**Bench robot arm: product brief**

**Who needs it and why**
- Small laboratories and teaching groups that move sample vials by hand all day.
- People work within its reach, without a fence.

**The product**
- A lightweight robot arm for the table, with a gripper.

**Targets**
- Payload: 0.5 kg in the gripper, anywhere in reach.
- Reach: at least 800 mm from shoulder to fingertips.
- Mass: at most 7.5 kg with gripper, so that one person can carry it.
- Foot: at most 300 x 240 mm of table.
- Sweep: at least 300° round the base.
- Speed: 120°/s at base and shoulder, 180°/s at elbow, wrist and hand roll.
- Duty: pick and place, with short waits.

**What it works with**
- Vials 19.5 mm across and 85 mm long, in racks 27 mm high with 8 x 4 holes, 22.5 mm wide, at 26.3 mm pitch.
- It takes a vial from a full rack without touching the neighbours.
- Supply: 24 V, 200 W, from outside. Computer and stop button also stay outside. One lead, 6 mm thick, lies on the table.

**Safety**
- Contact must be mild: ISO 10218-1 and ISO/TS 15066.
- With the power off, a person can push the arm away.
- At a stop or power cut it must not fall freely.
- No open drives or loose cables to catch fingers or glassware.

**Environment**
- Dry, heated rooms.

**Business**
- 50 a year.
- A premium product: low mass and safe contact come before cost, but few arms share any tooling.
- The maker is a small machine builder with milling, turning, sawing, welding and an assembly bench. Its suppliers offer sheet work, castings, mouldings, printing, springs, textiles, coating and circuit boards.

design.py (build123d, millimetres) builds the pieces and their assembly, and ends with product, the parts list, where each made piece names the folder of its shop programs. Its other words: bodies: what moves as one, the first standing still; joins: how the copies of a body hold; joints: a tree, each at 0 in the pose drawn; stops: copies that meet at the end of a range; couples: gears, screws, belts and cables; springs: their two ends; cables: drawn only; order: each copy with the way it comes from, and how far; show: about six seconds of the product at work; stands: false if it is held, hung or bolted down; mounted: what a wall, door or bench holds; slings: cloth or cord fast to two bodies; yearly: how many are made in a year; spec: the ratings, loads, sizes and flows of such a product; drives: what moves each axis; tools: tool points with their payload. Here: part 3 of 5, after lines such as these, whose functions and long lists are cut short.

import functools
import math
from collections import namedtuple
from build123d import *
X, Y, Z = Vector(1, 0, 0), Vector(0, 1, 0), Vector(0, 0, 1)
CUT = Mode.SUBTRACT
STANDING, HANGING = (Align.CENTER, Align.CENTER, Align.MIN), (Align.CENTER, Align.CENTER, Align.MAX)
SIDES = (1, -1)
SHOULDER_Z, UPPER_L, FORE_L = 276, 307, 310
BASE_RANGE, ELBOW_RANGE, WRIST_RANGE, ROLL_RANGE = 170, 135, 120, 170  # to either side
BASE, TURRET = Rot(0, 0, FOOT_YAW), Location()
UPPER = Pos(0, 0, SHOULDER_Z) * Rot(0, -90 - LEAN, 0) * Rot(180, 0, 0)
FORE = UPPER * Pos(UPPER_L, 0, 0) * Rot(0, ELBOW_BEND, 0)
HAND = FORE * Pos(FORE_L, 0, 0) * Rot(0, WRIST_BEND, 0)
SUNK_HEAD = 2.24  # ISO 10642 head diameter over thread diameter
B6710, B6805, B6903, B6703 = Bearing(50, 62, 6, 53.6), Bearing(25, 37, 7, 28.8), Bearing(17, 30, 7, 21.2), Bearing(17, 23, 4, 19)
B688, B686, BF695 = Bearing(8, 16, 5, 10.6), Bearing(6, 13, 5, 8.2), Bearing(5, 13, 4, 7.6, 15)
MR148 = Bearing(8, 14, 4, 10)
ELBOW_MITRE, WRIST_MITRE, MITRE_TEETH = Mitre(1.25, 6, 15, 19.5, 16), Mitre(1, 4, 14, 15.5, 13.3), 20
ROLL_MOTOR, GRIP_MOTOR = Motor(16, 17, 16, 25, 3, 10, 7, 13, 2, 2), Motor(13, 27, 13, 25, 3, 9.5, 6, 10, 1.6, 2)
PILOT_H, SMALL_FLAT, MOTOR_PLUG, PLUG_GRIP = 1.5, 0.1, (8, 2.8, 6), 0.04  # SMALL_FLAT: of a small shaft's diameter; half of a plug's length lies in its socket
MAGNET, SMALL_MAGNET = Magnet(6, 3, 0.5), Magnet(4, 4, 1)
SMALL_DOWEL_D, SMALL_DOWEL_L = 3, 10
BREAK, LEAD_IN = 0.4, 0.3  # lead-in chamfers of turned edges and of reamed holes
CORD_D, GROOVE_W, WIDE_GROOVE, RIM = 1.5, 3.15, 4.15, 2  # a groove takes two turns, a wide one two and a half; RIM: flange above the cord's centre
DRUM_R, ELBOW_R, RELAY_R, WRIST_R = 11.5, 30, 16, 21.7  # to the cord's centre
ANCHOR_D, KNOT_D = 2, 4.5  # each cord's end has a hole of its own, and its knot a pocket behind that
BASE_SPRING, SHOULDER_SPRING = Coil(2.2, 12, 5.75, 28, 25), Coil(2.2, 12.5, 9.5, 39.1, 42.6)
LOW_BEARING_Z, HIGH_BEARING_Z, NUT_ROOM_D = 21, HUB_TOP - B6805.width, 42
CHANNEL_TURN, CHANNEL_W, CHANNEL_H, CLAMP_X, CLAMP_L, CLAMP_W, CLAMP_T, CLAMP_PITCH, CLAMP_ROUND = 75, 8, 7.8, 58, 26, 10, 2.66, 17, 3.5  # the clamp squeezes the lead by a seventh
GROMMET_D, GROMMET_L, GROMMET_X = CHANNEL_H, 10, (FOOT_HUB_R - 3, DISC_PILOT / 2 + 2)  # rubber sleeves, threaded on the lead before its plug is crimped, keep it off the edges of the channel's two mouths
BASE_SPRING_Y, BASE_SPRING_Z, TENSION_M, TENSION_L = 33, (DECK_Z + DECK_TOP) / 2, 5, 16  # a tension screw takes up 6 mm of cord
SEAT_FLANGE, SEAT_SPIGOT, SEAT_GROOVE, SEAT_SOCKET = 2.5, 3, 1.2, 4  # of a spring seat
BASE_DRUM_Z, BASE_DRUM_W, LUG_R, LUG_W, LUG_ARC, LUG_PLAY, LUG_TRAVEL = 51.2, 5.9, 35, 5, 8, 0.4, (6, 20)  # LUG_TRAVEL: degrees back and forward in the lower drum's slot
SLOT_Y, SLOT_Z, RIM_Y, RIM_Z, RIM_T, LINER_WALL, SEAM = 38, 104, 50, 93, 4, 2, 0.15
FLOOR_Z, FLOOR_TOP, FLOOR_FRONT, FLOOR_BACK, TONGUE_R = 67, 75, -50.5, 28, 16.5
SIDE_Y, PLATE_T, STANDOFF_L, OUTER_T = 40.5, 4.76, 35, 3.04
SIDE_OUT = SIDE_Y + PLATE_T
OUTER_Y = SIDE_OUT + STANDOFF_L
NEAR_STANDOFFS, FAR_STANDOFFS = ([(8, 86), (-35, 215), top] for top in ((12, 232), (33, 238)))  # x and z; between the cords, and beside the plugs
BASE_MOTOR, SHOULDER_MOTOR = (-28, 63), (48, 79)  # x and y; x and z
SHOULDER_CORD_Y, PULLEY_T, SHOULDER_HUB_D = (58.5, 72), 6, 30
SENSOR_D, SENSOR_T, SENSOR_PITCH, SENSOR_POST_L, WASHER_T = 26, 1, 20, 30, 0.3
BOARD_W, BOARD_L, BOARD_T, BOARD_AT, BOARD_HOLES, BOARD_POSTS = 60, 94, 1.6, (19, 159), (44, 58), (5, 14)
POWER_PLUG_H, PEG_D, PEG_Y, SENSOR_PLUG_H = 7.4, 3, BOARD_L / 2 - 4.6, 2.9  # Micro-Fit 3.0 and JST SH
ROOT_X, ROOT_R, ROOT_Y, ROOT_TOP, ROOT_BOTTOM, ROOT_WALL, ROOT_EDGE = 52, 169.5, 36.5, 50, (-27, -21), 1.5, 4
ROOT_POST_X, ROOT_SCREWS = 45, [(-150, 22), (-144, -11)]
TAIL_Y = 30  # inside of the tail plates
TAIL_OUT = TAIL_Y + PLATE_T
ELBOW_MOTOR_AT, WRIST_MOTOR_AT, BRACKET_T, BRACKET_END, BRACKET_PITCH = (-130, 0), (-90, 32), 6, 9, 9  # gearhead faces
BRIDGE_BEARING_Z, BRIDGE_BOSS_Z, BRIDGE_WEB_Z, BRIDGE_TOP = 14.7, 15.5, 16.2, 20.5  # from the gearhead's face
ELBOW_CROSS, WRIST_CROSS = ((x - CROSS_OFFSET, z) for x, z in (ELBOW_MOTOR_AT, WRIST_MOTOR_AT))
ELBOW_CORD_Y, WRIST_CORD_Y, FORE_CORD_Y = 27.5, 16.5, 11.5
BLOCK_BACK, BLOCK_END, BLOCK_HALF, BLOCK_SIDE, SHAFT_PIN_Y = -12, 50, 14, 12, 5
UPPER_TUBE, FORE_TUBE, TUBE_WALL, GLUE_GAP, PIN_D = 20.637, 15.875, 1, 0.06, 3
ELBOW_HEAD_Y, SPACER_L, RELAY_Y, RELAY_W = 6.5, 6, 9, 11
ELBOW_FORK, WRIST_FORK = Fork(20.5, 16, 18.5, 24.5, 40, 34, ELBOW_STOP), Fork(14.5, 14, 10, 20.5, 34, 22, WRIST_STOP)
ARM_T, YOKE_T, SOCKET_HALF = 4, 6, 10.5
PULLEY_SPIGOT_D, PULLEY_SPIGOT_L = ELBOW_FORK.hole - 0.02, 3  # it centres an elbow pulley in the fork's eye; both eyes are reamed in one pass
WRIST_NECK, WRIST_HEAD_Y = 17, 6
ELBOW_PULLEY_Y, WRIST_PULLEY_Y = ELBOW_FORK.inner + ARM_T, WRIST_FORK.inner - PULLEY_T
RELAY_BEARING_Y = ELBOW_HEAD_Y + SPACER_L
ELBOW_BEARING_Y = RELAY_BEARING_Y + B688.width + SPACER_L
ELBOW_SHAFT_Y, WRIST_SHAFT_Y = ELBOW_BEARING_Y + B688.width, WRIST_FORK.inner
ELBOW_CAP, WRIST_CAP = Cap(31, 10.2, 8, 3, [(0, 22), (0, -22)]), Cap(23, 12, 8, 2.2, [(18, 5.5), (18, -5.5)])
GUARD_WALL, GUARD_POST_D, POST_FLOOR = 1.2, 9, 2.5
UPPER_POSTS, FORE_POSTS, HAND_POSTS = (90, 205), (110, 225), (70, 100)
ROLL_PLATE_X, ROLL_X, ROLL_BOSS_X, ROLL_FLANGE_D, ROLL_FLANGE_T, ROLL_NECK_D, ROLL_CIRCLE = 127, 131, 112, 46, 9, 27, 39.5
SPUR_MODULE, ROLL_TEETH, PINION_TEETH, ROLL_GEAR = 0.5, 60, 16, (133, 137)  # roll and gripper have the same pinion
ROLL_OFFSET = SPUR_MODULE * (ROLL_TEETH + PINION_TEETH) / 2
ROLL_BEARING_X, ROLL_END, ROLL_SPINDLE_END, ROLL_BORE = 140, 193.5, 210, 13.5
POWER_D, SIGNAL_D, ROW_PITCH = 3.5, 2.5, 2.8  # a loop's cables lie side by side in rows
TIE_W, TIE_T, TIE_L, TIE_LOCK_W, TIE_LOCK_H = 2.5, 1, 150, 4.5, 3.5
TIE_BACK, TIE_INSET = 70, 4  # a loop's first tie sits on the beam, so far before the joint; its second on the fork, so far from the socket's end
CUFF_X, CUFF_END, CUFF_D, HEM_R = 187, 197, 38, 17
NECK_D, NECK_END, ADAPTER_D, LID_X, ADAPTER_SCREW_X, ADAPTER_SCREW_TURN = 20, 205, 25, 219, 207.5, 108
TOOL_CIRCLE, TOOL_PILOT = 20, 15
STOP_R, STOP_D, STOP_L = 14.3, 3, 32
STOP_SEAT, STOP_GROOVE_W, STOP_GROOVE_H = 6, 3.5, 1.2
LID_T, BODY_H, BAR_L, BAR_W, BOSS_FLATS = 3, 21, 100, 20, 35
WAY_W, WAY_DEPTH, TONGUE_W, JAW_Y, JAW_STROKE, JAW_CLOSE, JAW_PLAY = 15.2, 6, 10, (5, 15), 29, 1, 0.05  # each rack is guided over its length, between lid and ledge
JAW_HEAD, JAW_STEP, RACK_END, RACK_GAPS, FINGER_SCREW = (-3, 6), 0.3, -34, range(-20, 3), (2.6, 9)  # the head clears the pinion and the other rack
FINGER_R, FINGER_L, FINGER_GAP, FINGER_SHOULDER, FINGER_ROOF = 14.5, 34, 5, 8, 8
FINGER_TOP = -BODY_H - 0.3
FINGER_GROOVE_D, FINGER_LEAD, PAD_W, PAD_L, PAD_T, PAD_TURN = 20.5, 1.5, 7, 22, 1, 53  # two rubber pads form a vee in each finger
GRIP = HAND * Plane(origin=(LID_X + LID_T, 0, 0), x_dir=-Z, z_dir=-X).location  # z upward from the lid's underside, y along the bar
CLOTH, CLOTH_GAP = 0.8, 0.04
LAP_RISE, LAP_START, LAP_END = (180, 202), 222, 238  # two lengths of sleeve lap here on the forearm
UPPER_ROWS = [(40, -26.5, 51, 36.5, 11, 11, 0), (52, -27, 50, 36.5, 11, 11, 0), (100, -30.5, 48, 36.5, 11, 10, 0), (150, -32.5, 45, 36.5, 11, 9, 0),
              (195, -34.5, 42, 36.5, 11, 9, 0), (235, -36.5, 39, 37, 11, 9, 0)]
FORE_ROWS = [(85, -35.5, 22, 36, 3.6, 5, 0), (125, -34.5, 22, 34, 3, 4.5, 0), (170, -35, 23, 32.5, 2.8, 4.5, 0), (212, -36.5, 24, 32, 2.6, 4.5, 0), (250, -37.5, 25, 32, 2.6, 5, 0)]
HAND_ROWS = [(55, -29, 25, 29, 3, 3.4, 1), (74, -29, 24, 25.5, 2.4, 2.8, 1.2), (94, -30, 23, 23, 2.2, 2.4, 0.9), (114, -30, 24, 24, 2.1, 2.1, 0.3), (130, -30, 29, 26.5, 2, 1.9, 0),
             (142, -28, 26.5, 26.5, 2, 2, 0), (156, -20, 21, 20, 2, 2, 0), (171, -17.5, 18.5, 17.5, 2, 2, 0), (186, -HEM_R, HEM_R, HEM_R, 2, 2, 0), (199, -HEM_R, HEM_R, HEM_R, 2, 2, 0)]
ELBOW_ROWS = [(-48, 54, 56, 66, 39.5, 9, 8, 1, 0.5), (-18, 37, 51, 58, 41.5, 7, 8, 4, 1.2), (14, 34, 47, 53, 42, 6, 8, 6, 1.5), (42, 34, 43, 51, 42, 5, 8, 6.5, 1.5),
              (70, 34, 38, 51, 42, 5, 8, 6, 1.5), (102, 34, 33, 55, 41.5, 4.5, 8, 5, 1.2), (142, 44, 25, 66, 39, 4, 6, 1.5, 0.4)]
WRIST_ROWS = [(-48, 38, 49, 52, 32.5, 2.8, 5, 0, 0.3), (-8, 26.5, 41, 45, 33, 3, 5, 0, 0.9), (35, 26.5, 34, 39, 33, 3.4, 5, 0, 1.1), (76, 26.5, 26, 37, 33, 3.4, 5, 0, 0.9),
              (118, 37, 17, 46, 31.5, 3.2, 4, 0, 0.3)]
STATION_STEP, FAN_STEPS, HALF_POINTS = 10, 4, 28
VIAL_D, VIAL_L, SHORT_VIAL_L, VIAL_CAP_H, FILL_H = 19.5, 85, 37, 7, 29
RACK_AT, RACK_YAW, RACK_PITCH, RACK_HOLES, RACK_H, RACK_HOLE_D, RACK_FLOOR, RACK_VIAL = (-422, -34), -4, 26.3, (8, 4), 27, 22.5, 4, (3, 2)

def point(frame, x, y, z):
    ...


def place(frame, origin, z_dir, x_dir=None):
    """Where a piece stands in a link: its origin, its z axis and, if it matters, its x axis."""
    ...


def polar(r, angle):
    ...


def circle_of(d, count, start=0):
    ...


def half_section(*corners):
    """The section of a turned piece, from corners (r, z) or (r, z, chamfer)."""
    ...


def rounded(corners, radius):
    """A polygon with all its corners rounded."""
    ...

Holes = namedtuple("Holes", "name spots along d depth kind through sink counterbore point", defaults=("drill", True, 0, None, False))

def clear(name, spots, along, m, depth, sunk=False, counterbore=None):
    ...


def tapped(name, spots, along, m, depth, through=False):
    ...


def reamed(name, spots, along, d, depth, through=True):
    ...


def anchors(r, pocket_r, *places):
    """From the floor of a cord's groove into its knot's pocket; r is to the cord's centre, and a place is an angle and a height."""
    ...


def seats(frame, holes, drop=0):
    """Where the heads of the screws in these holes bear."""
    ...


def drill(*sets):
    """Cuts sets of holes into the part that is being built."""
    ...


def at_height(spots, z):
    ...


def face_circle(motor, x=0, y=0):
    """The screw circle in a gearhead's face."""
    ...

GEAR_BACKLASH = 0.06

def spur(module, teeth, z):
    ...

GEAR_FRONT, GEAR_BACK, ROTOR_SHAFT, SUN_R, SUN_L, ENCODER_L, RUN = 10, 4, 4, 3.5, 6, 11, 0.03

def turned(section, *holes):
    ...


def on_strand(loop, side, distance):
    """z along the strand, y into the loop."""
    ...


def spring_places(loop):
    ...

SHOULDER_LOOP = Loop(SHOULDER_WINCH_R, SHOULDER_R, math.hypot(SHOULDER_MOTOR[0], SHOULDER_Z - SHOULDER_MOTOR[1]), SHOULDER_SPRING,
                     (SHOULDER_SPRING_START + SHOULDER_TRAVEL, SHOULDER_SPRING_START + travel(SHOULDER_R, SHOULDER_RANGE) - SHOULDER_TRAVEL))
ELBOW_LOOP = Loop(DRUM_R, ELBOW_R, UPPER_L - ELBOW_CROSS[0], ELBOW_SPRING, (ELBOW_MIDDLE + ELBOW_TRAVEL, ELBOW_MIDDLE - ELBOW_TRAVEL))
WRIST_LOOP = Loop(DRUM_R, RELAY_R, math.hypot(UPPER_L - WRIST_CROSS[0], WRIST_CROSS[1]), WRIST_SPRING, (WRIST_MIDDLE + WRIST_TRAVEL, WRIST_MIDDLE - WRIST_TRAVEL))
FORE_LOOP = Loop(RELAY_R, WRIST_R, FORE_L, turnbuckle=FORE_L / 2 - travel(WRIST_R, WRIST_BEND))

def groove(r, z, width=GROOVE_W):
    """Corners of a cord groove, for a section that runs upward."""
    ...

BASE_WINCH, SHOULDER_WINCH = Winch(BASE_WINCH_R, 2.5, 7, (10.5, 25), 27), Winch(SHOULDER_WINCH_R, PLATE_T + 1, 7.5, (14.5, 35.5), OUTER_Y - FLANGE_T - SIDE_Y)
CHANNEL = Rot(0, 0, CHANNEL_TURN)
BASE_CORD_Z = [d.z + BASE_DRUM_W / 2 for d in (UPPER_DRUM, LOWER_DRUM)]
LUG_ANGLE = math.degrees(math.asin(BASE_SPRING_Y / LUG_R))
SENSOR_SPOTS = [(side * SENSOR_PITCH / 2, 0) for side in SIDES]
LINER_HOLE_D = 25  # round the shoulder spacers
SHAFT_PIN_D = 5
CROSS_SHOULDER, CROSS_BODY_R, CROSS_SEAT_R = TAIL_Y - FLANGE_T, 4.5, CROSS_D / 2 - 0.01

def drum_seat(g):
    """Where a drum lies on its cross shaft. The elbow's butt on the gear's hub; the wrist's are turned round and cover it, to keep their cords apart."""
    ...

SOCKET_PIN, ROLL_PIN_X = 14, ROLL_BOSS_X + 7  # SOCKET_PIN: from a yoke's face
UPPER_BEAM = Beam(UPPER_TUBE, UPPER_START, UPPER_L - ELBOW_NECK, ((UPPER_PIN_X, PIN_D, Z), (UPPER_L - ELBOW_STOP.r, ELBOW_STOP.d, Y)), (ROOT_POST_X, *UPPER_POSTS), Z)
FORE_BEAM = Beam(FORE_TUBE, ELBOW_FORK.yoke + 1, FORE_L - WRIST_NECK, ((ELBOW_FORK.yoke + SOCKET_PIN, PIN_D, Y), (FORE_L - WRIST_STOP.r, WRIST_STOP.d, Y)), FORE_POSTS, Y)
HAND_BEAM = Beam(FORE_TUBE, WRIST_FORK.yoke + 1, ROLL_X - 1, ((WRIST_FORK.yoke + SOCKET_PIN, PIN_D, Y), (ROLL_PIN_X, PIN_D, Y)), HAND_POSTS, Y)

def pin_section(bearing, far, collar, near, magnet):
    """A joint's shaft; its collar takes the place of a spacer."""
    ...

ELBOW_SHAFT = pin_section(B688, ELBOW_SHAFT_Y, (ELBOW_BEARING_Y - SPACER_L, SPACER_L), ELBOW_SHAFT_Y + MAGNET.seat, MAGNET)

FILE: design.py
WRIST_SHAFT = pin_section(B686, WRIST_SHAFT_Y, (WRIST_HEAD_Y, WRIST_PULLEY_Y - WRIST_HEAD_Y), WRIST_SHAFT_Y, SMALL_MAGNET)


def make_elbow_shaft():
    return turned(ELBOW_SHAFT)


def make_wrist_shaft():
    return turned(WRIST_SHAFT)


# ---------------------------------------------------------------- root cover
@functools.cache
def root_solid(inset):
    r, top, past = ROOT_R - inset, ROOT_TOP - inset, ROOT_X + inset
    front, back = ROOT_BOTTOM[0] + inset, ROOT_BOTTOM[1] + inset
    with BuildPart() as solid:
        with BuildSketch(Plane.XZ):
            with BuildLine():
                ends = [(-math.sqrt(r**2 - z**2), z) for z in (top, back)]
                Polyline(ends[0], (past, top), (past, front), ends[1])
                ThreePointArc(ends[1], (-r, 0), ends[0])
            make_face()
        extrude(amount=ROOT_Y - inset, both=True)
        fillet([e for e in solid.edges() if e.bounding_box().min.X < past - 1], ROOT_EDGE - inset)
    return solid.part


def root_screws(spot):
    return [clear("side screws", [(spot[0], side * ROOT_Y, spot[1])], -Y * side, 2, ROOT_Y - TAIL_OUT, sunk=True) for side in SIDES]


def root_cover(outer):
    """The outer half has the whole end wall, so that the inner half slides out toward the front."""
    side, screw = (1, ROOT_SCREWS[0]) if outer else (-1, ROOT_SCREWS[1])
    with BuildPart() as cover:
        add(root_solid(0))
        add(root_solid(ROOT_WALL), mode=CUT)
        with BuildSketch(Plane.XZ) as below:
            Circle(ROOT_R - ROOT_EDGE - 1 + side * SEAM / 2)
            split(bisect_by=Plane.XZ.offset(-side * SEAM / 2))
        extrude(amount=ROOT_Y + 1, both=True, mode=CUT if outer else Mode.INTERSECT)
        with Locations((ROOT_POST_X, 0, side * BLOCK_HALF)):
            Cylinder(GUARD_POST_D / 2, (ROOT_TOP if outer else -ROOT_BOTTOM[0]) - BLOCK_HALF - 1, align=STANDING if outer else HANGING)
        for pad in root_screws(screw):
            with Locations(place(Location(), Vector(pad.spots[0]) + pad.along, pad.along)):
                Cylinder(3, pad.depth - 1, align=STANDING)
        drill(Holes("shaft hole", [(0, -ROOT_Y, 0)], Y, LINER_HOLE_D, 2 * ROOT_Y), *root_screws(screw),
              *([ROOT_POST_SCREW] if outer else [Holes("pilot", [(ROOT_POST_X, 0, -BLOCK_HALF)], -Z, 2.3, 10), Holes("way for the shaft pin", [(0, SHAFT_PIN_Y, -BLOCK_HALF)], -Z, SHAFT_PIN_D + 1, BLOCK_HALF)]))
    return cover.part


ROOT_POST_SCREW = clear("post screw", [(ROOT_POST_X, 0, ROOT_TOP)], -Z, 3, ROOT_TOP - BLOCK_HALF, counterbore=(6.2, ROOT_TOP - BLOCK_HALF - POST_FLOOR))


def make_outer_root_cover():
    return root_cover(True)


def make_inner_root_cover():
    return root_cover(False)


# ================================================================ elbow, forearm and wrist
RELAY_SEAT = RELAY_BEARING_Y + B688.width - RELAY_Y
RELAY_BORE = B688.d + RUN  # the pulley rides on one bearing, which is bonded against its lip with retaining compound
RELAY = half_section((RELAY_BORE / 2, 0, BREAK), (RELAY_R + RIM, 0, 0.2), *groove(RELAY_R, FORE_CORD_Y - RELAY_Y), *groove(RELAY_R, WRIST_CORD_Y - RELAY_Y, WIDE_GROOVE),
                     (RELAY_R + RIM, RELAY_W, 0.2), (B688.d / 2 - 1.2, RELAY_W, 0.2), (B688.d / 2 - 1.2, RELAY_SEAT), (RELAY_BORE / 2, RELAY_SEAT))
RELAY_POCKET_R, ELBOW_POCKET_R, WRIST_POCKET_R = 11.6, 22.3, 16.2  # the knots lie in the lightening holes
RELAY_HOLES = [Holes("lightening holes", at_height(circle_of(2 * RELAY_POCKET_R, 8), 0), Z, KNOT_D, RELAY_W),
               *anchors(RELAY_R, RELAY_POCKET_R, *((side * angle, y - RELAY_Y) for angle, y in ((45, FORE_CORD_Y), (135, WRIST_CORD_Y)) for side in SIDES))]


def make_relay_pulley():
    return turned(RELAY, *RELAY_HOLES)


def pulley_section(r, bearing, seat, spigot=False):
    lip = bearing.d / 2 - 1.2
    mouth = [(bearing.d / 2, -PULLEY_SPIGOT_L, LEAD_IN), (PULLEY_SPIGOT_D / 2, -PULLEY_SPIGOT_L, LEAD_IN), (PULLEY_SPIGOT_D / 2, 0)] if spigot else [(bearing.d / 2, 0, LEAD_IN)]
    return half_section(*mouth, (r + RIM, 0, 0.3), *groove(r, PULLEY_T / 2), (r + RIM, PULLEY_T, 0.3), (lip, PULLEY_T, 0.2), (lip, seat), (bearing.d / 2, seat))


ELBOW_PULLEY, WRIST_PULLEY = pulley_section(ELBOW_R, B688, ELBOW_SHAFT_Y - ELBOW_PULLEY_Y, spigot=True), pulley_section(WRIST_R, B686, B686.width)
ELBOW_PULLEY_HOLES = [clear("fork screws", at_height(circle_of(ELBOW_FORK.circle, 4, 45), PULLEY_T), -Z, 3, PULLEY_T, sunk=True), tapped("cap threads", at_height(ELBOW_CAP.screws, PULLEY_T), -Z, 2.5, PULLEY_T, True),
                      Holes("lightening holes", at_height([polar(ELBOW_POCKET_R, a + turn) for a in (-60, -30, 0, 30, 60) for turn in (0, 180)], PULLEY_T), -Z, 10, PULLEY_T),
                      *anchors(ELBOW_R, ELBOW_POCKET_R, *((side * 120, PULLEY_T / 2) for side in SIDES))]
WRIST_DOWELS = circle_of(WRIST_FORK.circle, 2)  # they set each pulley to the fork; slid in and bonded with retaining compound, so that no press force passes the bearings

WRIST_PULLEY_HOLES = [tapped("fork threads", at_height(circle_of(WRIST_FORK.circle, 4, 45), PULLEY_T), -Z, 3, PULLEY_T, True), reamed("dowel holes", at_height(WRIST_DOWELS, PULLEY_T), -Z, SMALL_DOWEL_D + 0.02, PULLEY_T),
                      Holes("lightening holes", at_height(circle_of(2 * WRIST_POCKET_R, 12, 15), PULLEY_T), -Z, 6, PULLEY_T), *anchors(WRIST_R, WRIST_POCKET_R, *((side * 105, PULLEY_T / 2) for side in SIDES))]


def make_elbow_pulley():
    return turned(ELBOW_PULLEY, *ELBOW_PULLEY_HOLES)


def make_wrist_pulley():
    return turned(WRIST_PULLEY, *WRIST_PULLEY_HOLES)


FORK_CORNER, NECK_CORNER, SOCKET_D = 6, 3.048, 16
HORN_PAST, HORN_TIP, HORN_FOOT, HORN_BLEND = 3, 2, 3, 8.5  # a horn runs on past its stop pin, and falls to the socket's height before the yoke


def fork_holes(f):
    holes = [reamed("beam socket", [(f.yoke + f.socket, 0, 0)], -X, SOCKET_D, f.socket)._replace(sink=SOCKET_D + 1), reamed("beam pin", [(f.yoke + SOCKET_PIN, SOCKET_HALF, 0)], -Y, PIN_D - 0.02, 2 * SOCKET_HALF),
             reamed("eyes", [(0, f.inner + ARM_T, 0)], -Y, f.hole, 2 * (f.inner + ARM_T))]
    for side in SIDES:
        face = lambda spots: [(x, side * (f.inner + ARM_T), z) for x, z in spots]
        screws = face(circle_of(f.circle, 4, 45))
        holes += ([tapped("pulley threads", screws, -Y * side, 3, ARM_T, True), Holes("lightening holes", face([(27, 0)]), -Y * side, 14, ARM_T)] if f is ELBOW_FORK else
                  [clear("pulley screws", screws, -Y * side, 3, ARM_T, sunk=True), tapped("cap threads", face(WRIST_CAP.screws), -Y * side, 2.5, ARM_T, True),
                   reamed("pulley dowels", face(WRIST_DOWELS), -Y * side, SMALL_DOWEL_D + 0.02, ARM_T)])
    return holes


def fork_profile(f):
    """Seen along the joint's axis. The back of each horn is tangent to the eye, and to the stop pin at the end of the range."""
    gap, end, foot = f.eye_r + f.stop.d / 2, f.yoke + f.socket, f.yoke - HORN_FOOT
    normal = 180 - f.stop.angle + math.degrees(math.acos(gap / f.stop.r))
    leave = Vector(*polar(f.eye_r, normal))
    tip = leave + Vector(*polar(math.sqrt(f.stop.r**2 - gap**2) + HORN_PAST, normal - 90))
    upper = [(leave.X, leave.Y), (tip.X, tip.Y), (foot, SOCKET_HALF), (end, SOCKET_HALF)]
    with BuildSketch(Plane.XZ) as profile:
        with BuildLine():
            Polyline(*upper, *((x, -z) for x, z in upper[::-1]))
            ThreePointArc((leave.X, -leave.Y), (-f.eye_r, 0), upper[0])
        make_face()
        for x, radius in ((tip.X, HORN_TIP), (foot, HORN_BLEND)):
            fillet([v for v in profile.vertices() if abs(v.X - x) < 0.01], radius)
    return profile.sketch


def fork_waste(f):
    """What is milled away as seen from the side of the bend: between the arms, and beside the socket."""
    far, step = 2 * (f.yoke + f.socket), f.yoke + YOKE_T
    return [rounded([(-far, -f.inner), (f.yoke, -f.inner), (f.yoke, f.inner), (-far, f.inner)], FORK_CORNER),
            *(rounded([(step, side * SOCKET_HALF), (far, side * SOCKET_HALF), (far, side * far), (step, side * far)], NECK_CORNER) for side in SIDES)]


def fork(f):
    with BuildPart() as piece:
        extrude(fork_profile(f), f.inner + ARM_T, both=True)
        for waste in fork_waste(f):
            extrude(waste, f.stop.r, both=True, mode=CUT)
        drill(*fork_holes(f))
    return piece.part


def make_elbow_fork():
    return fork(ELBOW_FORK)


def make_wrist_fork():
    return fork(WRIST_FORK)


CAP_FLOOR, CAP_NOTCH = 2, 3.2  # under the heads of a cap's screws; where the sensor's lead leaves


def cap_screws(c):
    return clear("cap screws", at_height(c.screws, c.height), -Z, 2.5, c.height, counterbore=(5.2, c.height - CAP_FLOOR))


def cap(c):
    """Keeps the sleeve off a joint's pulley; the near one holds the joint's sensor board."""
    with BuildPart() as outside:
        with Locations((0, 0, 0.3)):
            Cylinder(c.r, c.height - 0.3, align=STANDING)
        fillet(outside.edges().sort_by(Axis.Z)[-1], c.round)
    with BuildPart() as piece:
        add(outside.part)
        with BuildPart(mode=CUT) as room:
            Cylinder(c.r - GUARD_WALL, c.height - GUARD_WALL, align=STANDING)
            fillet(room.edges().sort_by(Axis.Z)[-1], c.round - GUARD_WALL)
            with Locations(*c.screws):
                Cylinder(3.8, c.height, align=STANDING, mode=CUT)
            with Locations(*((0, x, c.board + SENSOR_T) for x, _ in SENSOR_SPOTS)):
                Cylinder(2.5, c.height, align=STANDING, mode=CUT)
        with Locations(*c.screws):
            Cylinder(3, 1, align=STANDING)
        Box(2 * c.r, CAP_NOTCH, c.board + SENSOR_T + SENSOR_PLUG_H, align=(Align.MIN, Align.CENTER, Align.MIN), mode=CUT)
        drill(cap_screws(c), Holes("board pilots", [(0, x, c.board + SENSOR_T) for x, _ in SENSOR_SPOTS], Z, 1.8, min(c.height - c.board - SENSOR_T - 0.5, 6.5)))
    return piece.part


def make_elbow_cap():
    return cap(ELBOW_CAP)


def make_wrist_cap():
    return cap(WRIST_CAP)


def on_beam(s, row):
    """y and z of a loop's cable under the tie on the beam."""
    y = (row - (s.rows - 1) / 2) * ROW_PITCH
    return y, math.sqrt(((s.tube + SIGNAL_D) / 2) ** 2 - y**2)


def on_socket(s, row):
    """y and z of a loop's cable under the tie on the fork."""
    return on_beam(s, row)[0], SOCKET_HALF + SIGNAL_D / 2


def fork_tie_x(s):
    return s.fork.yoke + s.fork.socket - TIE_INSET


def cable_tie(s, lying, seat):
    """Drawn tight round its seat and the cables, with its tail cut off; the lock lies on the side away from them."""
    with BuildPart() as tie:
        with BuildSketch(Plane.YZ) as bundle:
            add(seat)
            with Locations(*(lying(s, row) for row in range(s.rows))):
                Circle(SIGNAL_D / 2)
            make_hull()
            inside = bundle.face()
            offset(amount=TIE_T)
            add(inside, mode=CUT)
        extrude(amount=TIE_W / 2, both=True)
        with Locations((0, 0, seat.bounding_box().min.Y - TIE_T / 2)):
            Box(TIE_LOCK_W, TIE_LOCK_W, TIE_LOCK_H, align=HANGING)
    return tie.part


def make_beam_tie(s):
    return cable_tie(s, on_beam, Circle(s.tube / 2))


def make_fork_tie(s):
    return cable_tie(s, on_socket, Rectangle(2 * SOCKET_HALF, 2 * SOCKET_HALF))


# ================================================================ hand
# Its turned pieces are drawn with z as the distance from the wrist and x toward the roll motor.
ROLL_SCREWS, ROLL_PLATE_T, ROLL_BOSS_R, GEAR_ROOM_R, GEAR_ROOM_END = circle_of(ROLL_CIRCLE, 3, 60), ROLL_X - ROLL_PLATE_X, 10.3, 16.2, 138
ROLL_PLATE_HOLES = [reamed("beam socket", [(0, 0, ROLL_BOSS_X)], Z, SOCKET_D, ROLL_X - ROLL_BOSS_X)._replace(sink=SOCKET_D + 1), reamed("motor pilot", [(ROLL_OFFSET, 0, ROLL_PLATE_X)], Z, ROLL_MOTOR.pilot, ROLL_PLATE_T),
                    clear("housing screws", at_height(ROLL_SCREWS, ROLL_PLATE_X), Z, 3, ROLL_PLATE_T, sunk=True), clear("motor screws", at_height(face_circle(ROLL_MOTOR, ROLL_OFFSET), ROLL_X), -Z, 2, ROLL_PLATE_T, sunk=True),
                    reamed("beam pin", [(0, ROLL_BOSS_R, ROLL_PIN_X)], -Y, PIN_D - 0.02, 2 * ROLL_BOSS_R)]


def roll_plate_outline():
    with BuildSketch() as outline:
        Circle(ROLL_FLANGE_D / 2)
        with Locations((ROLL_OFFSET - 1.5, 0)):
            Circle(10)
        fillet([v for v in outline.vertices() if abs(v.Y) > 1], 6)
    return outline.sketch


def make_roll_plate():
    with BuildPart() as plate:
        extrude(Pos(0, 0, ROLL_PLATE_X) * roll_plate_outline(), ROLL_PLATE_T, dir=Z)
        with Locations((0, 0, ROLL_BOSS_X)):
            Cylinder(ROLL_BOSS_R, ROLL_PLATE_X - ROLL_BOSS_X, align=STANDING)
        drill(*ROLL_PLATE_HOLES)
    return plate.part


LOW_ROLL_BEARING_X, HEM_SEAT_X, HEM_SEAT_R, PINION_NOTCH = ROLL_END - B6703.width, CUFF_X - 0.5, HEM_R - 0.8 * CLOTH, 10.5  # the cuff squeezes the hem by a fifth
ROLL_HOUSING = half_section((GEAR_ROOM_R, ROLL_X, 0.3), (ROLL_FLANGE_D / 2, ROLL_X, 0.3), (ROLL_FLANGE_D / 2, ROLL_X + ROLL_FLANGE_T), (ROLL_NECK_D / 2, ROLL_X + ROLL_FLANGE_T), (ROLL_NECK_D / 2, HEM_SEAT_X),
                            (HEM_SEAT_R, HEM_SEAT_X), (HEM_SEAT_R, ROLL_END, BREAK), (B6703.d / 2, ROLL_END, 0.3), (B6703.d / 2, LOW_ROLL_BEARING_X), (B6703.d / 2 - 1, LOW_ROLL_BEARING_X),
                            (B6703.d / 2 - 1, ROLL_BEARING_X + B6703.width), (B6703.d / 2, ROLL_BEARING_X + B6703.width), (B6703.d / 2, GEAR_ROOM_END, 0.3), (GEAR_ROOM_R, GEAR_ROOM_END))
CUFF_SCREWS = circle_of(2 * STOP_R, 2, 90)
ROLL_HOUSING_HOLES = [tapped("plate threads", at_height(ROLL_SCREWS, ROLL_X), Z, 3, ROLL_FLANGE_T, True), tapped("cuff threads", at_height(CUFF_SCREWS, ROLL_END), -Z, 2, 4.5)]


def make_roll_housing():
    with BuildPart() as housing:
        revolve(ROLL_HOUSING, Axis.Z)
        with Locations((0, 0, ROLL_X)):
            Box(ROLL_FLANGE_D, PINION_NOTCH, GEAR_ROOM_END - ROLL_X, align=(Align.MIN, Align.CENTER, Align.MIN), mode=CUT)
        drill(*ROLL_HOUSING_HOLES)
    return housing.part


ROLL_TIP_R = SPUR_MODULE * (ROLL_TEETH / 2 + 1)
ROLL_SPINDLE = half_section((ROLL_BORE / 2, ROLL_GEAR[0], 0.8), (ROLL_TIP_R, ROLL_GEAR[0]), (ROLL_TIP_R, ROLL_GEAR[1]), (B6703.ring / 2, ROLL_GEAR[1]), (B6703.ring / 2, ROLL_BEARING_X),
                            (B6703.bore / 2, ROLL_BEARING_X), (B6703.bore / 2, ROLL_SPINDLE_END, BREAK), (ROLL_BORE / 2, ROLL_SPINDLE_END, 0.3))
CONE_SEAT = Holes("seat of the adapter's set screw", [(B6703.bore / 2, 0, ADAPTER_SCREW_X)], -X, 1.5, (B6703.bore - ROLL_BORE) / 2 + 0.5, sink=3)


def make_roll_spindle():
    with BuildPart() as spindle:
        extrude(spur(SPUR_MODULE, ROLL_TEETH, ROLL_GEAR[0]), ROLL_SPINDLE_END - ROLL_GEAR[0], dir=Z)
        revolve(ROLL_SPINDLE, Axis.Z, mode=Mode.INTERSECT)
        drill(CONE_SEAT)
    return spindle.part


PINION_W, PINION_PLAY = 5, 0.04  # the D bore is bonded on the motor's shaft
PINION_PILOT, PINION_TIP_R = ROLL_MOTOR.shaft_d * (1 - 2 * SMALL_FLAT), SPUR_MODULE * (PINION_TEETH / 2 + 1)
PINION_BLANK = half_section((PINION_PILOT / 2, 0), (PINION_TIP_R, 0), (PINION_TIP_R, PINION_W), (PINION_PILOT / 2, PINION_W))  # its hole is the broach's pilot


def d_bore():
    """Its radius, and the angle at which its flat begins."""
    r = (ROLL_MOTOR.shaft_d + PINION_PLAY) / 2
    return r, math.degrees(math.acos(1 - ROLL_MOTOR.shaft_d * SMALL_FLAT / r))


@functools.cache
def make_pinion():
    r, start = d_bore()
    with BuildPart() as piece:
        extrude(spur(SPUR_MODULE, PINION_TEETH, 0), PINION_W, dir=Z)
        with BuildSketch():
            with BuildLine():
                ThreePointArc(polar(r, start), (-r, 0), polar(r, -start))
                Line(polar(r, -start), polar(r, start))
            make_face()
        extrude(amount=PINION_W, mode=CUT)
    return piece.part


CUFF = half_section((HEM_R, CUFF_X, 0.6), (CUFF_D / 2, CUFF_X, 0.6), (CUFF_D / 2, CUFF_END, 1.2), (NECK_D / 2 + 0.3, CUFF_END, 0.2), (NECK_D / 2 + 0.3, ROLL_END), (HEM_R, ROLL_END))
CUFF_HOLES = clear("screws", at_height(CUFF_SCREWS, CUFF_END), -Z, 2, CUFF_END - ROLL_END)._replace(sink=2 * (SUNK_HEAD + STOP_GROOVE_H))  # their heads lie under the stop groove
STOP_GROOVE = SlotArc(ThreePointArc(polar(STOP_R, -ROLL_RANGE), (STOP_R, 0), polar(STOP_R, ROLL_RANGE)).edge(), STOP_GROOVE_W).face()  # the stop pin runs in it


def make_cuff():
    with BuildPart() as cuff:
        revolve(CUFF, Axis.Z)
        extrude(Pos(0, 0, CUFF_END) * STOP_GROOVE, STOP_GROOVE_H, dir=-Z, mode=CUT)
        drill(CUFF_HOLES)
    return cuff.part


ADAPTER_FLOOR = ROLL_SPINDLE_END + 0.5
ADAPTER = half_section((B6703.bore / 2 + 0.01, ROLL_END, 0.3), (B6703.ring / 2, ROLL_END), (NECK_D / 2, ROLL_END + 0.5), (NECK_D / 2, NECK_END), (ADAPTER_D / 2, NECK_END, 0.6), (ADAPTER_D / 2, LID_X, 0.3),
                       (TOOL_PILOT / 2, LID_X, 0.2), (TOOL_PILOT / 2, LID_X - 1.2), (ROLL_BORE / 2, LID_X - 1.2), (ROLL_BORE / 2, ADAPTER_FLOOR), (B6703.bore / 2 + 0.01, ADAPTER_FLOOR))
TOOL_SCREWS = circle_of(TOOL_CIRCLE, 4, 45)
ADAPTER_WAY = Vector(*polar(1, ADAPTER_SCREW_TURN))
ADAPTER_HOLES = [tapped("tool threads", at_height(TOOL_SCREWS, LID_X), -Z, 3, 5.8), tapped("set screw", [ADAPTER_WAY * (ADAPTER_D / 2) + Z * ADAPTER_SCREW_X], -ADAPTER_WAY, 3, 4.5, True)]


def make_adapter():
    return turned(ADAPTER, *ADAPTER_HOLES)


# ================================================================ gripper
LID_SCREWS = [(u * 14, v * 6) for u in SIDES for v in SIDES] + [(0, v * (BAR_L / 2 - 3)) for v in SIDES]
WAY_END, WAY_CORNER = JAW_Y[1] + JAW_STROKE, 3.5


def gripper_outline():
    with BuildSketch() as outline:
        RectangleRounded(BAR_W, BAR_L, 0.8)
        RegularPolygon(BOSS_FLATS / 2, 8, major_radius=False, rotation=22.5)
        fillet([v for v in outline.vertices() if abs(abs(v.X) - BAR_W / 2) < 0.01 and abs(v.Y) < BOSS_FLATS], 3.5)
    return outline.sketch


SPIGOT_R, SPIGOT_H = TOOL_PILOT / 2 - 0.02, 1
LID_HOLES = [clear("body screws", at_height(LID_SCREWS, LID_T), -Z, 2, LID_T, sunk=True), clear("motor shaft and pilot", [(0, 0, LID_T + SPIGOT_H)], -Z, GRIP_MOTOR.shaft_d, LID_T + SPIGOT_H, counterbore=(GRIP_MOTOR.pilot, 1.2)),
             reamed("stop pin", [(STOP_R, 0, LID_T)], -Z, STOP_D + 0.02, LID_T), clear("adapter screws", at_height(TOOL_SCREWS, 0), Z, 3, LID_T, sunk=True),
             clear("motor screws", at_height(face_circle(GRIP_MOTOR), 0), Z, 1.6, LID_T + SPIGOT_H, counterbore=(3.5, 1.6))]


def make_gripper_lid():
    with BuildPart() as lid:
        extrude(gripper_outline(), LID_T, dir=Z)
        Cylinder(SPIGOT_R, LID_T + SPIGOT_H, align=STANDING)
        drill(*LID_HOLES)
    return lid.part


BODY_HOLES = [tapped("lid threads", at_height(LID_SCREWS, 0), -Z, 2, 6), reamed("stop pin", [(STOP_R, 0, 0)], -Z, STOP_D - 0.02, STOP_SEAT, False),
              *(Holes("grease holes", [(side * BAR_W / 2, v * 27, -2.5) for v in SIDES], -X * side, 1.5, (BAR_W - WAY_W) / 2) for side in SIDES),
              *(Holes("vent", [(4.5, side * BAR_L / 2, -2.5)], -Y * side, 2, BAR_L / 2 - WAY_END + 1) for side in SIDES)]
FLUTE_Y, FLUTE_Z, FLUTE_L, FLUTE_W, FLUTE_H = 32, -9, 24, 2.5, 0.8
FLUTE = Plane.YZ.offset(-BAR_W / 2) * Pos(FLUTE_Y, FLUTE_Z) * SlotOverall(FLUTE_L, FLUTE_W)
JAW_WAYS = [(RectangleRounded(width, 2 * WAY_END, WAY_CORNER), depth) for width, depth in ((WAY_W, WAY_DEPTH), (TONGUE_W + 2 * JAW_PLAY, BODY_H))]


def make_gripper_body():
    with BuildPart() as body:
        extrude(gripper_outline(), BODY_H, dir=-Z)
        for plan, depth in JAW_WAYS:
            extrude(plan, depth, dir=-Z, mode=CUT)
        extrude(FLUTE, FLUTE_H, dir=X, mode=CUT)
        drill(*BODY_HOLES)
    return body.part


GRIP_R, JAW_HALF, JAW_MIDDLE = SPUR_MODULE * PINION_TEETH / 2, WAY_W / 2 - JAW_PLAY, sum(JAW_Y) / 2
FINGER_SCREWS = [(side * FINGER_SCREW[0], FINGER_SCREW[1]) for side in SIDES]
JAW_HOLES = [tapped("finger threads", at_height(FINGER_SCREWS, FINGER_TOP), Z, 2, 5.5)]


def rack_gap(y):
    """Between two teeth of a rack whose teeth point to -x."""
    half = lambda x: math.pi * SPUR_MODULE / 4 + GEAR_BACKLASH / 2 - (x - GRIP_R) * math.tan(math.radians(20))
    tip, root = GRIP_R - SPUR_MODULE, GRIP_R + 1.25 * SPUR_MODULE
    return Face(Wire.make_polygon([(tip, y - half(tip)), (root, y - half(root)), (root, y + half(root)), (tip, y + half(tip))]))


def jaw_plans():
    """Of the tongue, and of the rack with its head."""
    tip, (x, y) = GRIP_R - SPUR_MODULE, JAW_HEAD
    with BuildSketch() as rack:
        Polygon((tip, RACK_END), (JAW_HALF, RACK_END), (JAW_HALF, JAW_Y[1]), (x, JAW_Y[1]), (x, y), (tip, y), align=None)
        fillet(rack.vertices().group_by(Axis.Y)[-1], WAY_CORNER)
        fillet(rack.vertices().sort_by_distance((tip, y))[0], 1.6)
    return Pos(0, JAW_MIDDLE) * RectangleRounded(TONGUE_W, JAW_Y[1] - JAW_Y[0], WAY_CORNER), rack.sketch


def make_jaw():
    tongue, rack = jaw_plans()
    neck, step = rack & tongue, -WAY_DEPTH - JAW_STEP
    with BuildPart() as jaw:
        for plan, top, bottom in ((tongue, step, FINGER_TOP), (neck, -JAW_PLAY, step), (rack, -JAW_PLAY, JAW_PLAY - WAY_DEPTH)):
            extrude(Pos(0, 0, top) * plan, top - bottom, dir=-Z)
        extrude([rack_gap(k * math.pi * SPUR_MODULE) for k in RACK_GAPS], WAY_DEPTH, dir=-Z, mode=CUT)
        drill(*JAW_HOLES)
    return jaw.part


FINGER_FLOOR = 3.5  # under its screws' heads
FINGER_HOLES = clear("screws", at_height(FINGER_SCREWS, FINGER_TOP - FINGER_L), Z, 2, FINGER_L, counterbore=(4.2, FINGER_L - FINGER_FLOOR))


FINGER_TIP, FINGER_GROOVE_TOP = FINGER_TOP - FINGER_L, FINGER_TOP - FINGER_ROOF
FINGER = half_section((0, FINGER_TOP), (FINGER_R, FINGER_TOP), (FINGER_R, FINGER_TIP, FINGER_LEAD), (FINGER_GROOVE_D / 2, FINGER_TIP, FINGER_LEAD), (FINGER_GROOVE_D / 2, FINGER_GROOVE_TOP), (0, FINGER_GROOVE_TOP))
PADS = [Rot(0, 0, side * PAD_TURN) * place(Location(), (0, VIAL_D / 2, (FINGER_TIP + FINGER_LEAD + FINGER_GROOVE_TOP) / 2), Y, X) for side in SIDES]


def make_finger():
    with BuildPart() as finger:
        revolve(FINGER, Axis.Z)
        split(bisect_by=Plane.ZX.offset(FINGER_GAP / 2))
        with BuildSketch(Plane.XZ):
            with Locations(*((side * FINGER_R, FINGER_TOP) for side in SIDES)):
                RegularPolygon(FINGER_SHOULDER, 4)
        extrude(amount=FINGER_R, both=True, mode=CUT)
        with Locations(*(at * Pos(0, 0, PAD_T) for at in PADS)):
            Box(PAD_W + 0.4, PAD_L + 0.4, 2 * PAD_T, align=HANGING, mode=CUT)
        drill(FINGER_HOLES)
    return finger.part


PAD = RectangleRounded(PAD_W, PAD_L, 0.5)


@functools.cache
def make_finger_pad():
    with BuildPart() as pad:
        extrude(PAD, PAD_T)
    return pad.part


# ================================================================ sleeve and guards
Station = namedtuple("Station", "inner outer half full_in full_out sag fold drape")


@functools.cache
def stations():
    """The sleeve's sections from the root to the cuff, on curves that pass through the rows and never overshoot them."""
    along = lambda link, rows: [(*point(link, x, 0, inner), *point(link, x, 0, outer), half, n_in, n_out, 0, 0, drape) for x, inner, outer, half, n_in, n_out, drape in rows]
    about = lambda joint, rows: [(*point(joint * Rot(0, b, 0), 0, 0, -r_in), *point(joint * Rot(0, a, 0), 0, 0, r_out), *rest, 0) for a, r_out, b, r_in, *rest in rows]
    rows = along(UPPER, UPPER_ROWS) + about(UPPER * Pos(UPPER_L, 0, 0), ELBOW_ROWS) + along(FORE, FORE_ROWS) + about(FORE * Pos(FORE_L, 0, 0), WRIST_ROWS) + along(HAND, HAND_ROWS)
    steps = [(math.dist(a[:3], b[:3]) + math.dist(a[3:6], b[3:6])) / 2 for a, b in zip(rows, rows[1:])]
    rates = [[(v - u) / h for u, v in zip(a, b)] for a, b, h in zip(rows, rows[1:], steps)]
    slopes = [rates[0], *([2 * p * q / (p + q) if p * q > 0 else 0 for p, q in zip(a, b)] for a, b in zip(rates, rates[1:])), rates[-1]]
    found = []
    for k, h in enumerate(steps):
        count = FAN_STEPS if rows[k][-2] or rows[k + 1][-2] else max(round(h / STATION_STEP), 2)
        for t in (i / count for i in range(count + (k == len(steps) - 1))):
            r = [(1 + 2 * t) * (1 - t) ** 2 * a + t * (1 - t) ** 2 * h * p + t * t * (3 - 2 * t) * b + t * t * (t - 1) * h * q for a, b, p, q in zip(rows[k], rows[k + 1], slopes[k], slopes[k + 1])]
            found.append(Station(Vector(r[:3]), Vector(r[3:6]), *r[6:10], r[10] * math.cos(math.pi * t) ** 2, r[11]))
    return found


def seen_from(link, first, last):
    """The stations between two places (link, x), in a link's frame."""
    nearest = lambda frame, x: min(range(len(stations())), key=lambda k: ((stations()[k].inner + stations()[k].outer) / 2 - point(frame, x, 0, 0)).length)
    local = lambda p: point(link.inverse(), *p)
    return [s._replace(inner=local(s.inner), outer=local(s.outer)) for s in stations()[nearest(*first):nearest(*last) + 1]]


def half_outline(s, inset, start=0, creased=False):
    """Half the way round a station, so far inside the sleeve's skin: from its outer side over +y, or from another angle."""
    middle, across = (s.inner + s.outer) / 2, (s.outer - s.inner) / 2

    def skin(angle):
        a, b = polar(1, angle)
        n = s.full_out if a > 0 else s.full_in
        a, b = (v * (abs(a) ** n + abs(b) ** n) ** (-1 / n) for v in (a, b))
        sag = s.sag * max(a, 0) * math.cos(min(abs(b) / 0.75, 1) * math.pi / 2) ** 2
        return middle + across * a - across.normalized() * sag + Y * (s.half * b)

    points = []
    for angle in (start + 180 * k / HALF_POINTS for k in range(HALF_POINTS + 1)):
        out = (skin(angle + 0.5) - skin(angle - 0.5)).cross(across.cross(Y)).normalized()
        crease = s.fold * math.sin(math.radians(angle) / 2) ** 3 * (0.3 + math.sin(math.radians(angle)) ** 2) + s.drape * math.sin(math.radians(4.5 * angle) + middle.length / 22) ** 2 * math.sin(math.radians(angle))
        points.append(skin(angle) + out * (crease * creased - inset))
    return Edge.make_spline(points, parameters=list(range(HALF_POINTS + 1)))


def wall(outside, inside):
    return Face(Wire([outside, Edge.make_line(outside @ 1, inside @ 1), inside, Edge.make_line(inside @ 0, outside @ 0)]))


def lap_rise(link, s):
    """Over the lap, the upper length stands one cloth proud."""
    x = point(FORE.inverse() * link, *((s.inner + s.outer) / 2)).X
    return (CLOTH + CLOTH_GAP) * min(max((x - LAP_RISE[0]) / (LAP_RISE[1] - LAP_RISE[0]), 0), 1) if link is UPPER else 0


def sleeve_stations(link):
    return seen_from(UPPER, (UPPER, UPPER_ROWS[0][0]), (FORE, FORE_ROWS[-1][0])) if link is UPPER else seen_from(HAND, (FORE, LAP_RISE[0]), (HAND, HAND_ROWS[-1][0]))


@functools.cache
def sleeve_panel(upper):
    """The near panel of the sleeve's upper or lower length."""
    link = UPPER if upper else HAND
    lap = point(link.inverse() * FORE, LAP_END if upper else LAP_START, 0, 0).Z
    with BuildPart() as panel:
        loft([wall(*(half_outline(s, inset - lap_rise(link, s), creased=True) for inset in (0, CLOTH))) for s in sleeve_stations(link)])
        split(bisect_by=Plane.XY.offset(lap))
        split(bisect_by=Plane.YZ.offset(ROOT_X + SEAM if upper else ROLL_END - 0.5), keep=Keep.TOP if upper else Keep.BOTTOM)
    return panel.part


def mirrored(piece):
    with BuildPart() as other:
        add(piece.mirror(Plane.XZ))
    return other.part


def make_near_upper_sleeve():
    return sleeve_panel(True)


def make_far_upper_sleeve():
    return mirrored(sleeve_panel(True))


def make_near_lower_sleeve():
    return sleeve_panel(False)


def make_far_lower_sleeve():
    return mirrored(sleeve_panel(False))


# A guard is two shells that carry the sleeve; their posts have saddles that bear on the beam, and their screws are tightened to 0.25 Nm.
Guard = namedtuple("Guard", "link first last beam posts")
UPPER_GUARD, FORE_GUARD = Guard(UPPER, ROOT_X, UPPER_ROWS[-1][0], UPPER_BEAM, UPPER_POSTS), Guard(FORE, FORE_ROWS[0][0] + STATION_STEP, FORE_ROWS[-1][0], FORE_BEAM, FORE_POSTS)
HAND_GUARD = Guard(HAND, HAND_ROWS[0][0], HAND_ROWS[-3][0], HAND_BEAM, HAND_POSTS)
POST_REACH, GUARD_INSET = 60, CLOTH + CLOTH_GAP


def guard_screws(g):
    out = g.beam.along
    return clear("screws", [X * x + out * POST_REACH for x in g.posts], -out, 3, POST_REACH, counterbore=(6.2, POST_REACH - g.beam.d / 2 - POST_FLOOR))


def guard(g, side):
    """side 1 takes the screws' heads, side -1 their threads."""
    out, rows = g.beam.along * side, seen_from(g.link, (g.link, g.first), (g.link, g.last))
    start = (0 if g.beam.along == Y else -90) + (180 if side < 0 else 0)
    with BuildPart() as posts:
        with Locations(*(place(Location(), X * x + out * (0.4 * g.beam.d), out) for x in g.posts)):
            Cylinder(GUARD_POST_D / 2, POST_REACH, align=STANDING)
        middle = [half_outline(s, GUARD_INSET + GUARD_WALL / 2, start) for s in rows]
        behind = [((edge @ 0 + edge @ 1) / 2 - edge @ 0.5).normalized() * 15 for edge in middle]
        loft([Face(Wire([edge, *Wire.make_polygon([edge @ 1, edge @ 1 + back, edge @ 0 + back, edge @ 0], close=False).edges()])) for edge, back in zip(middle, behind)], mode=Mode.INTERSECT)
        Cylinder(g.beam.d / 2, 2 * UPPER_L, rotation=(0, 90, 0), mode=CUT)
    with BuildPart() as shell:
        loft([wall(*(half_outline(s, GUARD_INSET + inset, start) for inset in (0, GUARD_WALL))) for s in rows])
        add(posts.part)
        drill(guard_screws(g) if side > 0 else Holes("pilots", [X * x for x in g.posts], out, 2.3, g.beam.d / 2 + 10.5))
    return shell.part


def make_outer_upper_guard():
    return guard(UPPER_GUARD, 1)


def make_inner_upper_guard():
    return guard(UPPER_GUARD, -1)


def make_near_forearm_guard():
    return guard(FORE_GUARD, 1)


def make_far_forearm_guard():
    return guard(FORE_GUARD, -1)


def make_near_hand_guard():
    return guard(HAND_GUARD, 1)


def make_far_hand_guard():
    return guard(HAND_GUARD, -1)


# ================================================================ what the arm works on
VIAL_WALL, STOPPER_L = 1, 5


def make_vial(length):
    """z = 0 is its bottom."""
    r, top = VIAL_D / 2, length - VIAL_CAP_H
    with BuildPart() as vial:
        revolve(half_section((0, 0), (r, 0, 1.5), (r, top), (r - VIAL_WALL, top), (r - VIAL_WALL, VIAL_WALL, 1), (0, VIAL_WALL)), Axis.Z)
    return vial.part


def make_vial_cap():
    """z = 0 is its top."""
    r, plug, end = VIAL_D / 2, VIAL_D / 2 - VIAL_WALL, -VIAL_CAP_H - STOPPER_L
    with BuildPart() as lid:
        revolve(half_section((0, 0), (r, 0, 1), (r, -VIAL_CAP_H), (plug, -VIAL_CAP_H), (plug, end, 0.4), (plug - 1, end), (plug - 1, -1.5), (0, -1.5)), Axis.Z)
    return lid.part


def make_sample(height):
    with BuildPart() as sample:
        revolve(half_section((0, VIAL_WALL), (VIAL_D / 2 - VIAL_WALL, VIAL_WALL, 1), (VIAL_D / 2 - VIAL_WALL, height, 1.5), (0, height)), Axis.Z)
    return sample.part


def make_rack():
    """The origin is under its first hole."""
    (columns, lines), margin = RACK_HOLES, 0.55 * RACK_PITCH
    length, width = (columns - 1) * RACK_PITCH + 2 * margin, (lines - 1) * RACK_PITCH + 2 * margin
    with BuildPart() as rack:
        with Locations((length / 2 - margin, width / 2 - margin, 0)):
            Box(length, width, RACK_H, align=STANDING)
            with Locations((0, 0, RACK_H / 2 + 1)):
                Box(length + 6, width, 3)
        drill(Holes("wells", [(i * RACK_PITCH, j * RACK_PITCH, RACK_H) for i in range(columns) for j in range(lines)], -Z, RACK_HOLE_D, RACK_H - RACK_FLOOR))
    return rack.part


# ================================================================ where the pieces stand
def mirrored_pair(axle, z):
    """On both sides of an axle's middle, z pointing outward; the near side first."""
    return [axle * Rot(turn, 0, 0) * Pos(0, 0, z) for turn in (0, 180)]


def on_each(frames, spots, z):
    return [frame * Pos(x, y, z) for frame in frames for x, y in spots]


def heads(frames, holes):
    return [seat for frame in frames for seat in seats(frame, holes)]


def through(frame, origin, along, length):
    """A pin whose middle lies there, and that comes from along."""
    return place(frame, Vector(origin) - along * (length / 2), along)


def pressed(frame, holes, length):
    """Dowels in these holes, flush with the plate that they locate."""
    return [at * Pos(0, 0, PLATE_T - length) for at in seats(frame, holes)]


def radial(frame, r, z, turn=0):
    """A set screw whose top lies r from the axis."""
    return frame * Rot(0, 0, turn) * Pos(r, 0, z) * Rot(0, 90, 0)


def loop_frame(link, small, large, y):
    return place(link, (small[0], y, small[1]), -Y, (large[0] - small[0], 0, large[1] - small[1]))


# Axles: z along the joint toward the near cheek.
TURRET_AXLE, SHOULDER_AXLE = place(TURRET, (0, 0, SHOULDER_Z), -Y, X), place(UPPER, (0, 0, 0), Y, X)
ELBOW_AXLE, FORE_AXLE = place(UPPER, (UPPER_L, 0, 0), Y, X), place(FORE, (0, 0, 0), Y, X)

WRIST_AXLE, HAND_AXLE = place(FORE, (FORE_L, 0, 0), Y, X), place(HAND, (0, 0, 0), Y, X)
ROLL = place(HAND, (0, 0, 0), X, -Z)
ELBOW_HEAD_AT, WRIST_HEAD_AT = place(UPPER, (UPPER_L, 0, 0), X, Y), place(FORE, (FORE_L, 0, 0), X, Y)

LEAD_CLAMP = BASE * CHANNEL * Pos(CLAMP_X, 0, 0)
GROMMETS = [place(BASE * CHANNEL, (x - GROMMET_L / 2, 0, GROMMET_D / 2), X) for x in GROMMET_X]
NEAR_SIDE, FAR_SIDE = (place(TURRET, (0, y, 0), -Y, X) for y in (-SIDE_Y, SIDE_OUT))
OUTER_PLATES = [place(TURRET, (0, y, 0), -Y, X) for y in (-OUTER_Y, OUTER_Y + OUTER_T)]
PLATE_POSTS = [place(TURRET, (x, -side * SIDE_OUT, z), -Y * side) for side, spots in zip(SIDES, (NEAR_STANDOFFS, FAR_STANDOFFS)) for x, z in spots]
BEARING_HOUSINGS = mirrored_pair(TURRET_AXLE, SIDE_Y)
NEAR_TAIL, FAR_TAIL = (place(UPPER, (0, y, 0), -Y, X) for y in (TAIL_OUT, -TAIL_Y))

BASE_DRIVE, SHOULDER_DRIVE = place(TURRET, (*BASE_MOTOR, FLOOR_TOP), -Z, X), place(TURRET, (SHOULDER_MOTOR[0], -SIDE_Y, SHOULDER_MOTOR[1]), -Y, X)
ELBOW_DRIVE, WRIST_DRIVE = (place(UPPER, (x, 0, z), -X, Z) for x, z in (ELBOW_MOTOR_AT, WRIST_MOTOR_AT))
ROLL_DRIVE, GRIP_DRIVE = ROLL * Pos(ROLL_OFFSET, 0, ROLL_PLATE_X), place(GRIP, (0, 0, LID_T + SPIGOT_H), -Z, X)
ROLL_OUTPUT = ROLL_DRIVE * Rot(0, 0, 180 / PINION_TEETH)
CROSSES = [place(UPPER, (x, 0, z), Y, X) * Rot(0, 0, 180 / MITRE_TEETH) for x, z in (ELBOW_CROSS, WRIST_CROSS)]
ELBOW_GEARS, WRIST_GEARS = ([place(UPPER, (x, 0, z), X, Z), cross] for (x, z), cross in zip((ELBOW_CROSS, WRIST_CROSS), CROSSES))
DRUMS = [at * drum_seat(g) for cross, g in zip(CROSSES, (ELBOW_MITRE, WRIST_MITRE)) for at in mirrored_pair(cross, 0)]
ELBOW_PULLEYS, WRIST_PULLEYS = mirrored_pair(FORE_AXLE, ELBOW_PULLEY_Y), mirrored_pair(HAND_AXLE, WRIST_PULLEY_Y)
ELBOW_CAPS, WRIST_CAPS = mirrored_pair(FORE_AXLE, ELBOW_PULLEY_Y + PULLEY_T), mirrored_pair(HAND_AXLE, WRIST_FORK.inner + ARM_T)
JAWS = [GRIP, GRIP * Rot(0, 0, 180)]
HELD_VIAL = GRIP * Pos(0, 0, FINGER_TOP - FINGER_ROOF - 0.8 - VIAL_L)
RACK = Pos(*RACK_AT) * Rot(0, 0, RACK_YAW)
RACKED_VIAL = RACK * Pos(RACK_VIAL[0] * RACK_PITCH, RACK_VIAL[1] * RACK_PITCH, RACK_FLOOR)

BEARINGS = {
    "Base bearing": (B6805, "BEARING 6805", [Pos(0, 0, z) for z in (LOW_BEARING_Z, HIGH_BEARING_Z)]),
    "Drum bearing": (B6710, "thin ball bearing 6710-2Z 50 x 62 x 6", [Pos(0, 0, BASE_DRUM_Z + k * B6710.width) for k in (1, 0)]),
    "Shoulder bearing": (B6903, "BEARING 6903", BEARING_HOUSINGS),
    "Flanged bearing": (BF695, "flanged ball bearing F695-2Z 5 x 13 x 4", [SHOULDER_DRIVE * Pos(0, 0, SHOULDER_WINCH.shoulder), *(at for cross in CROSSES for at in mirrored_pair(cross, CROSS_SHOULDER)),
                                                                         BASE_DRIVE * Pos(0, 0, BASE_WINCH.shoulder)]),
    "Bridge bearing": (MR148, "ball bearing MR148-2Z 8 x 14 x 4", [ELBOW_DRIVE * Pos(0, 0, BRIDGE_BEARING_Z)]),
    "Elbow bearing": (B688, "BEARING 688", mirrored_pair(ELBOW_AXLE, RELAY_BEARING_Y) + mirrored_pair(ELBOW_AXLE, ELBOW_BEARING_Y)),
    "Wrist bearing": (B686, "BEARING 686", WRIST_PULLEYS),
    "Roll bearing": (B6703, "thin ball bearing 6703-2RS 17 x 23 x 4", [ROLL * Pos(0, 0, z) for z in (ROLL_BEARING_X, LOW_ROLL_BEARING_X)]),
}

BASE_CORDS = [place(TURRET, (*BASE_MOTOR, z), Z, (-BASE_MOTOR[0], -BASE_MOTOR[1], 0)) for z in BASE_CORD_Z]
SHOULDER_CORDS = [loop_frame(TURRET, SHOULDER_MOTOR, (0, SHOULDER_Z), -y) for y in SHOULDER_CORD_Y]
ELBOW_CORDS = [loop_frame(UPPER, ELBOW_CROSS, (UPPER_L, 0), side * ELBOW_CORD_Y) for side in SIDES]
WRIST_CORDS = [loop_frame(UPPER, WRIST_CROSS, (UPPER_L, 0), side * WRIST_CORD_Y) for side in SIDES]
FORE_CORDS = [loop_frame(FORE, (0, 0), (FORE_L, 0), side * FORE_CORD_Y) for side in SIDES]
SPRUNG = [(SHOULDER_LOOP, SHOULDER_CORDS), (ELBOW_LOOP, ELBOW_CORDS), (WRIST_LOOP, WRIST_CORDS)]
BASE_SPRING_X = polar(LUG_R, LUG_ANGLE)[0] - LUG_W / 2 - SEAT_FLANGE + SEAT_GROOVE
BASE_SPRINGS = [place(BASE, (BASE_SPRING_X, side * BASE_SPRING_Y, BASE_SPRING_Z), -X, Y) for side in SIDES]
SPRING_SEATS = [at * end for at in BASE_SPRINGS for end in (Location(), Pos(0, 0, BASE_SPRING.fitted) * Rot(0, 180, 0))]
SHOULDER_SPRINGS, ELBOW_SPRINGS, WRIST_SPRINGS = ([cord * at for cord in cords for at in spring_places(loop)] for loop, cords in SPRUNG)
CORD_EYES = [at * Pos(0, 0, loop.coil.fitted) for (loop, _), springs in zip(SPRUNG, (SHOULDER_SPRINGS, ELBOW_SPRINGS, WRIST_SPRINGS)) for at in springs]
EYE_BOLTS = [at * Rot(0, 180, 0) for at in SHOULDER_SPRINGS + ELBOW_SPRINGS + WRIST_SPRINGS]
TURNBUCKLES = [cord * on_strand(FORE_LOOP, -1, FORE_LOOP.turnbuckle) for cord in FORE_CORDS]
MOTOR_BACKS = [at * Pos(0, 0, -m.gear_l - m.length) for at, m in ((ROLL_DRIVE, ROLL_MOTOR), (GRIP_DRIVE, GRIP_MOTOR))]

# Boards: z points from the board to its parts.
DRIVE_BOARDS = [place(TURRET, (BOARD_AT[0], SIDE_OUT + rise, BOARD_AT[1]), Y, -X) for rise in (BOARD_POSTS[0], sum(BOARD_POSTS) + BOARD_T)]
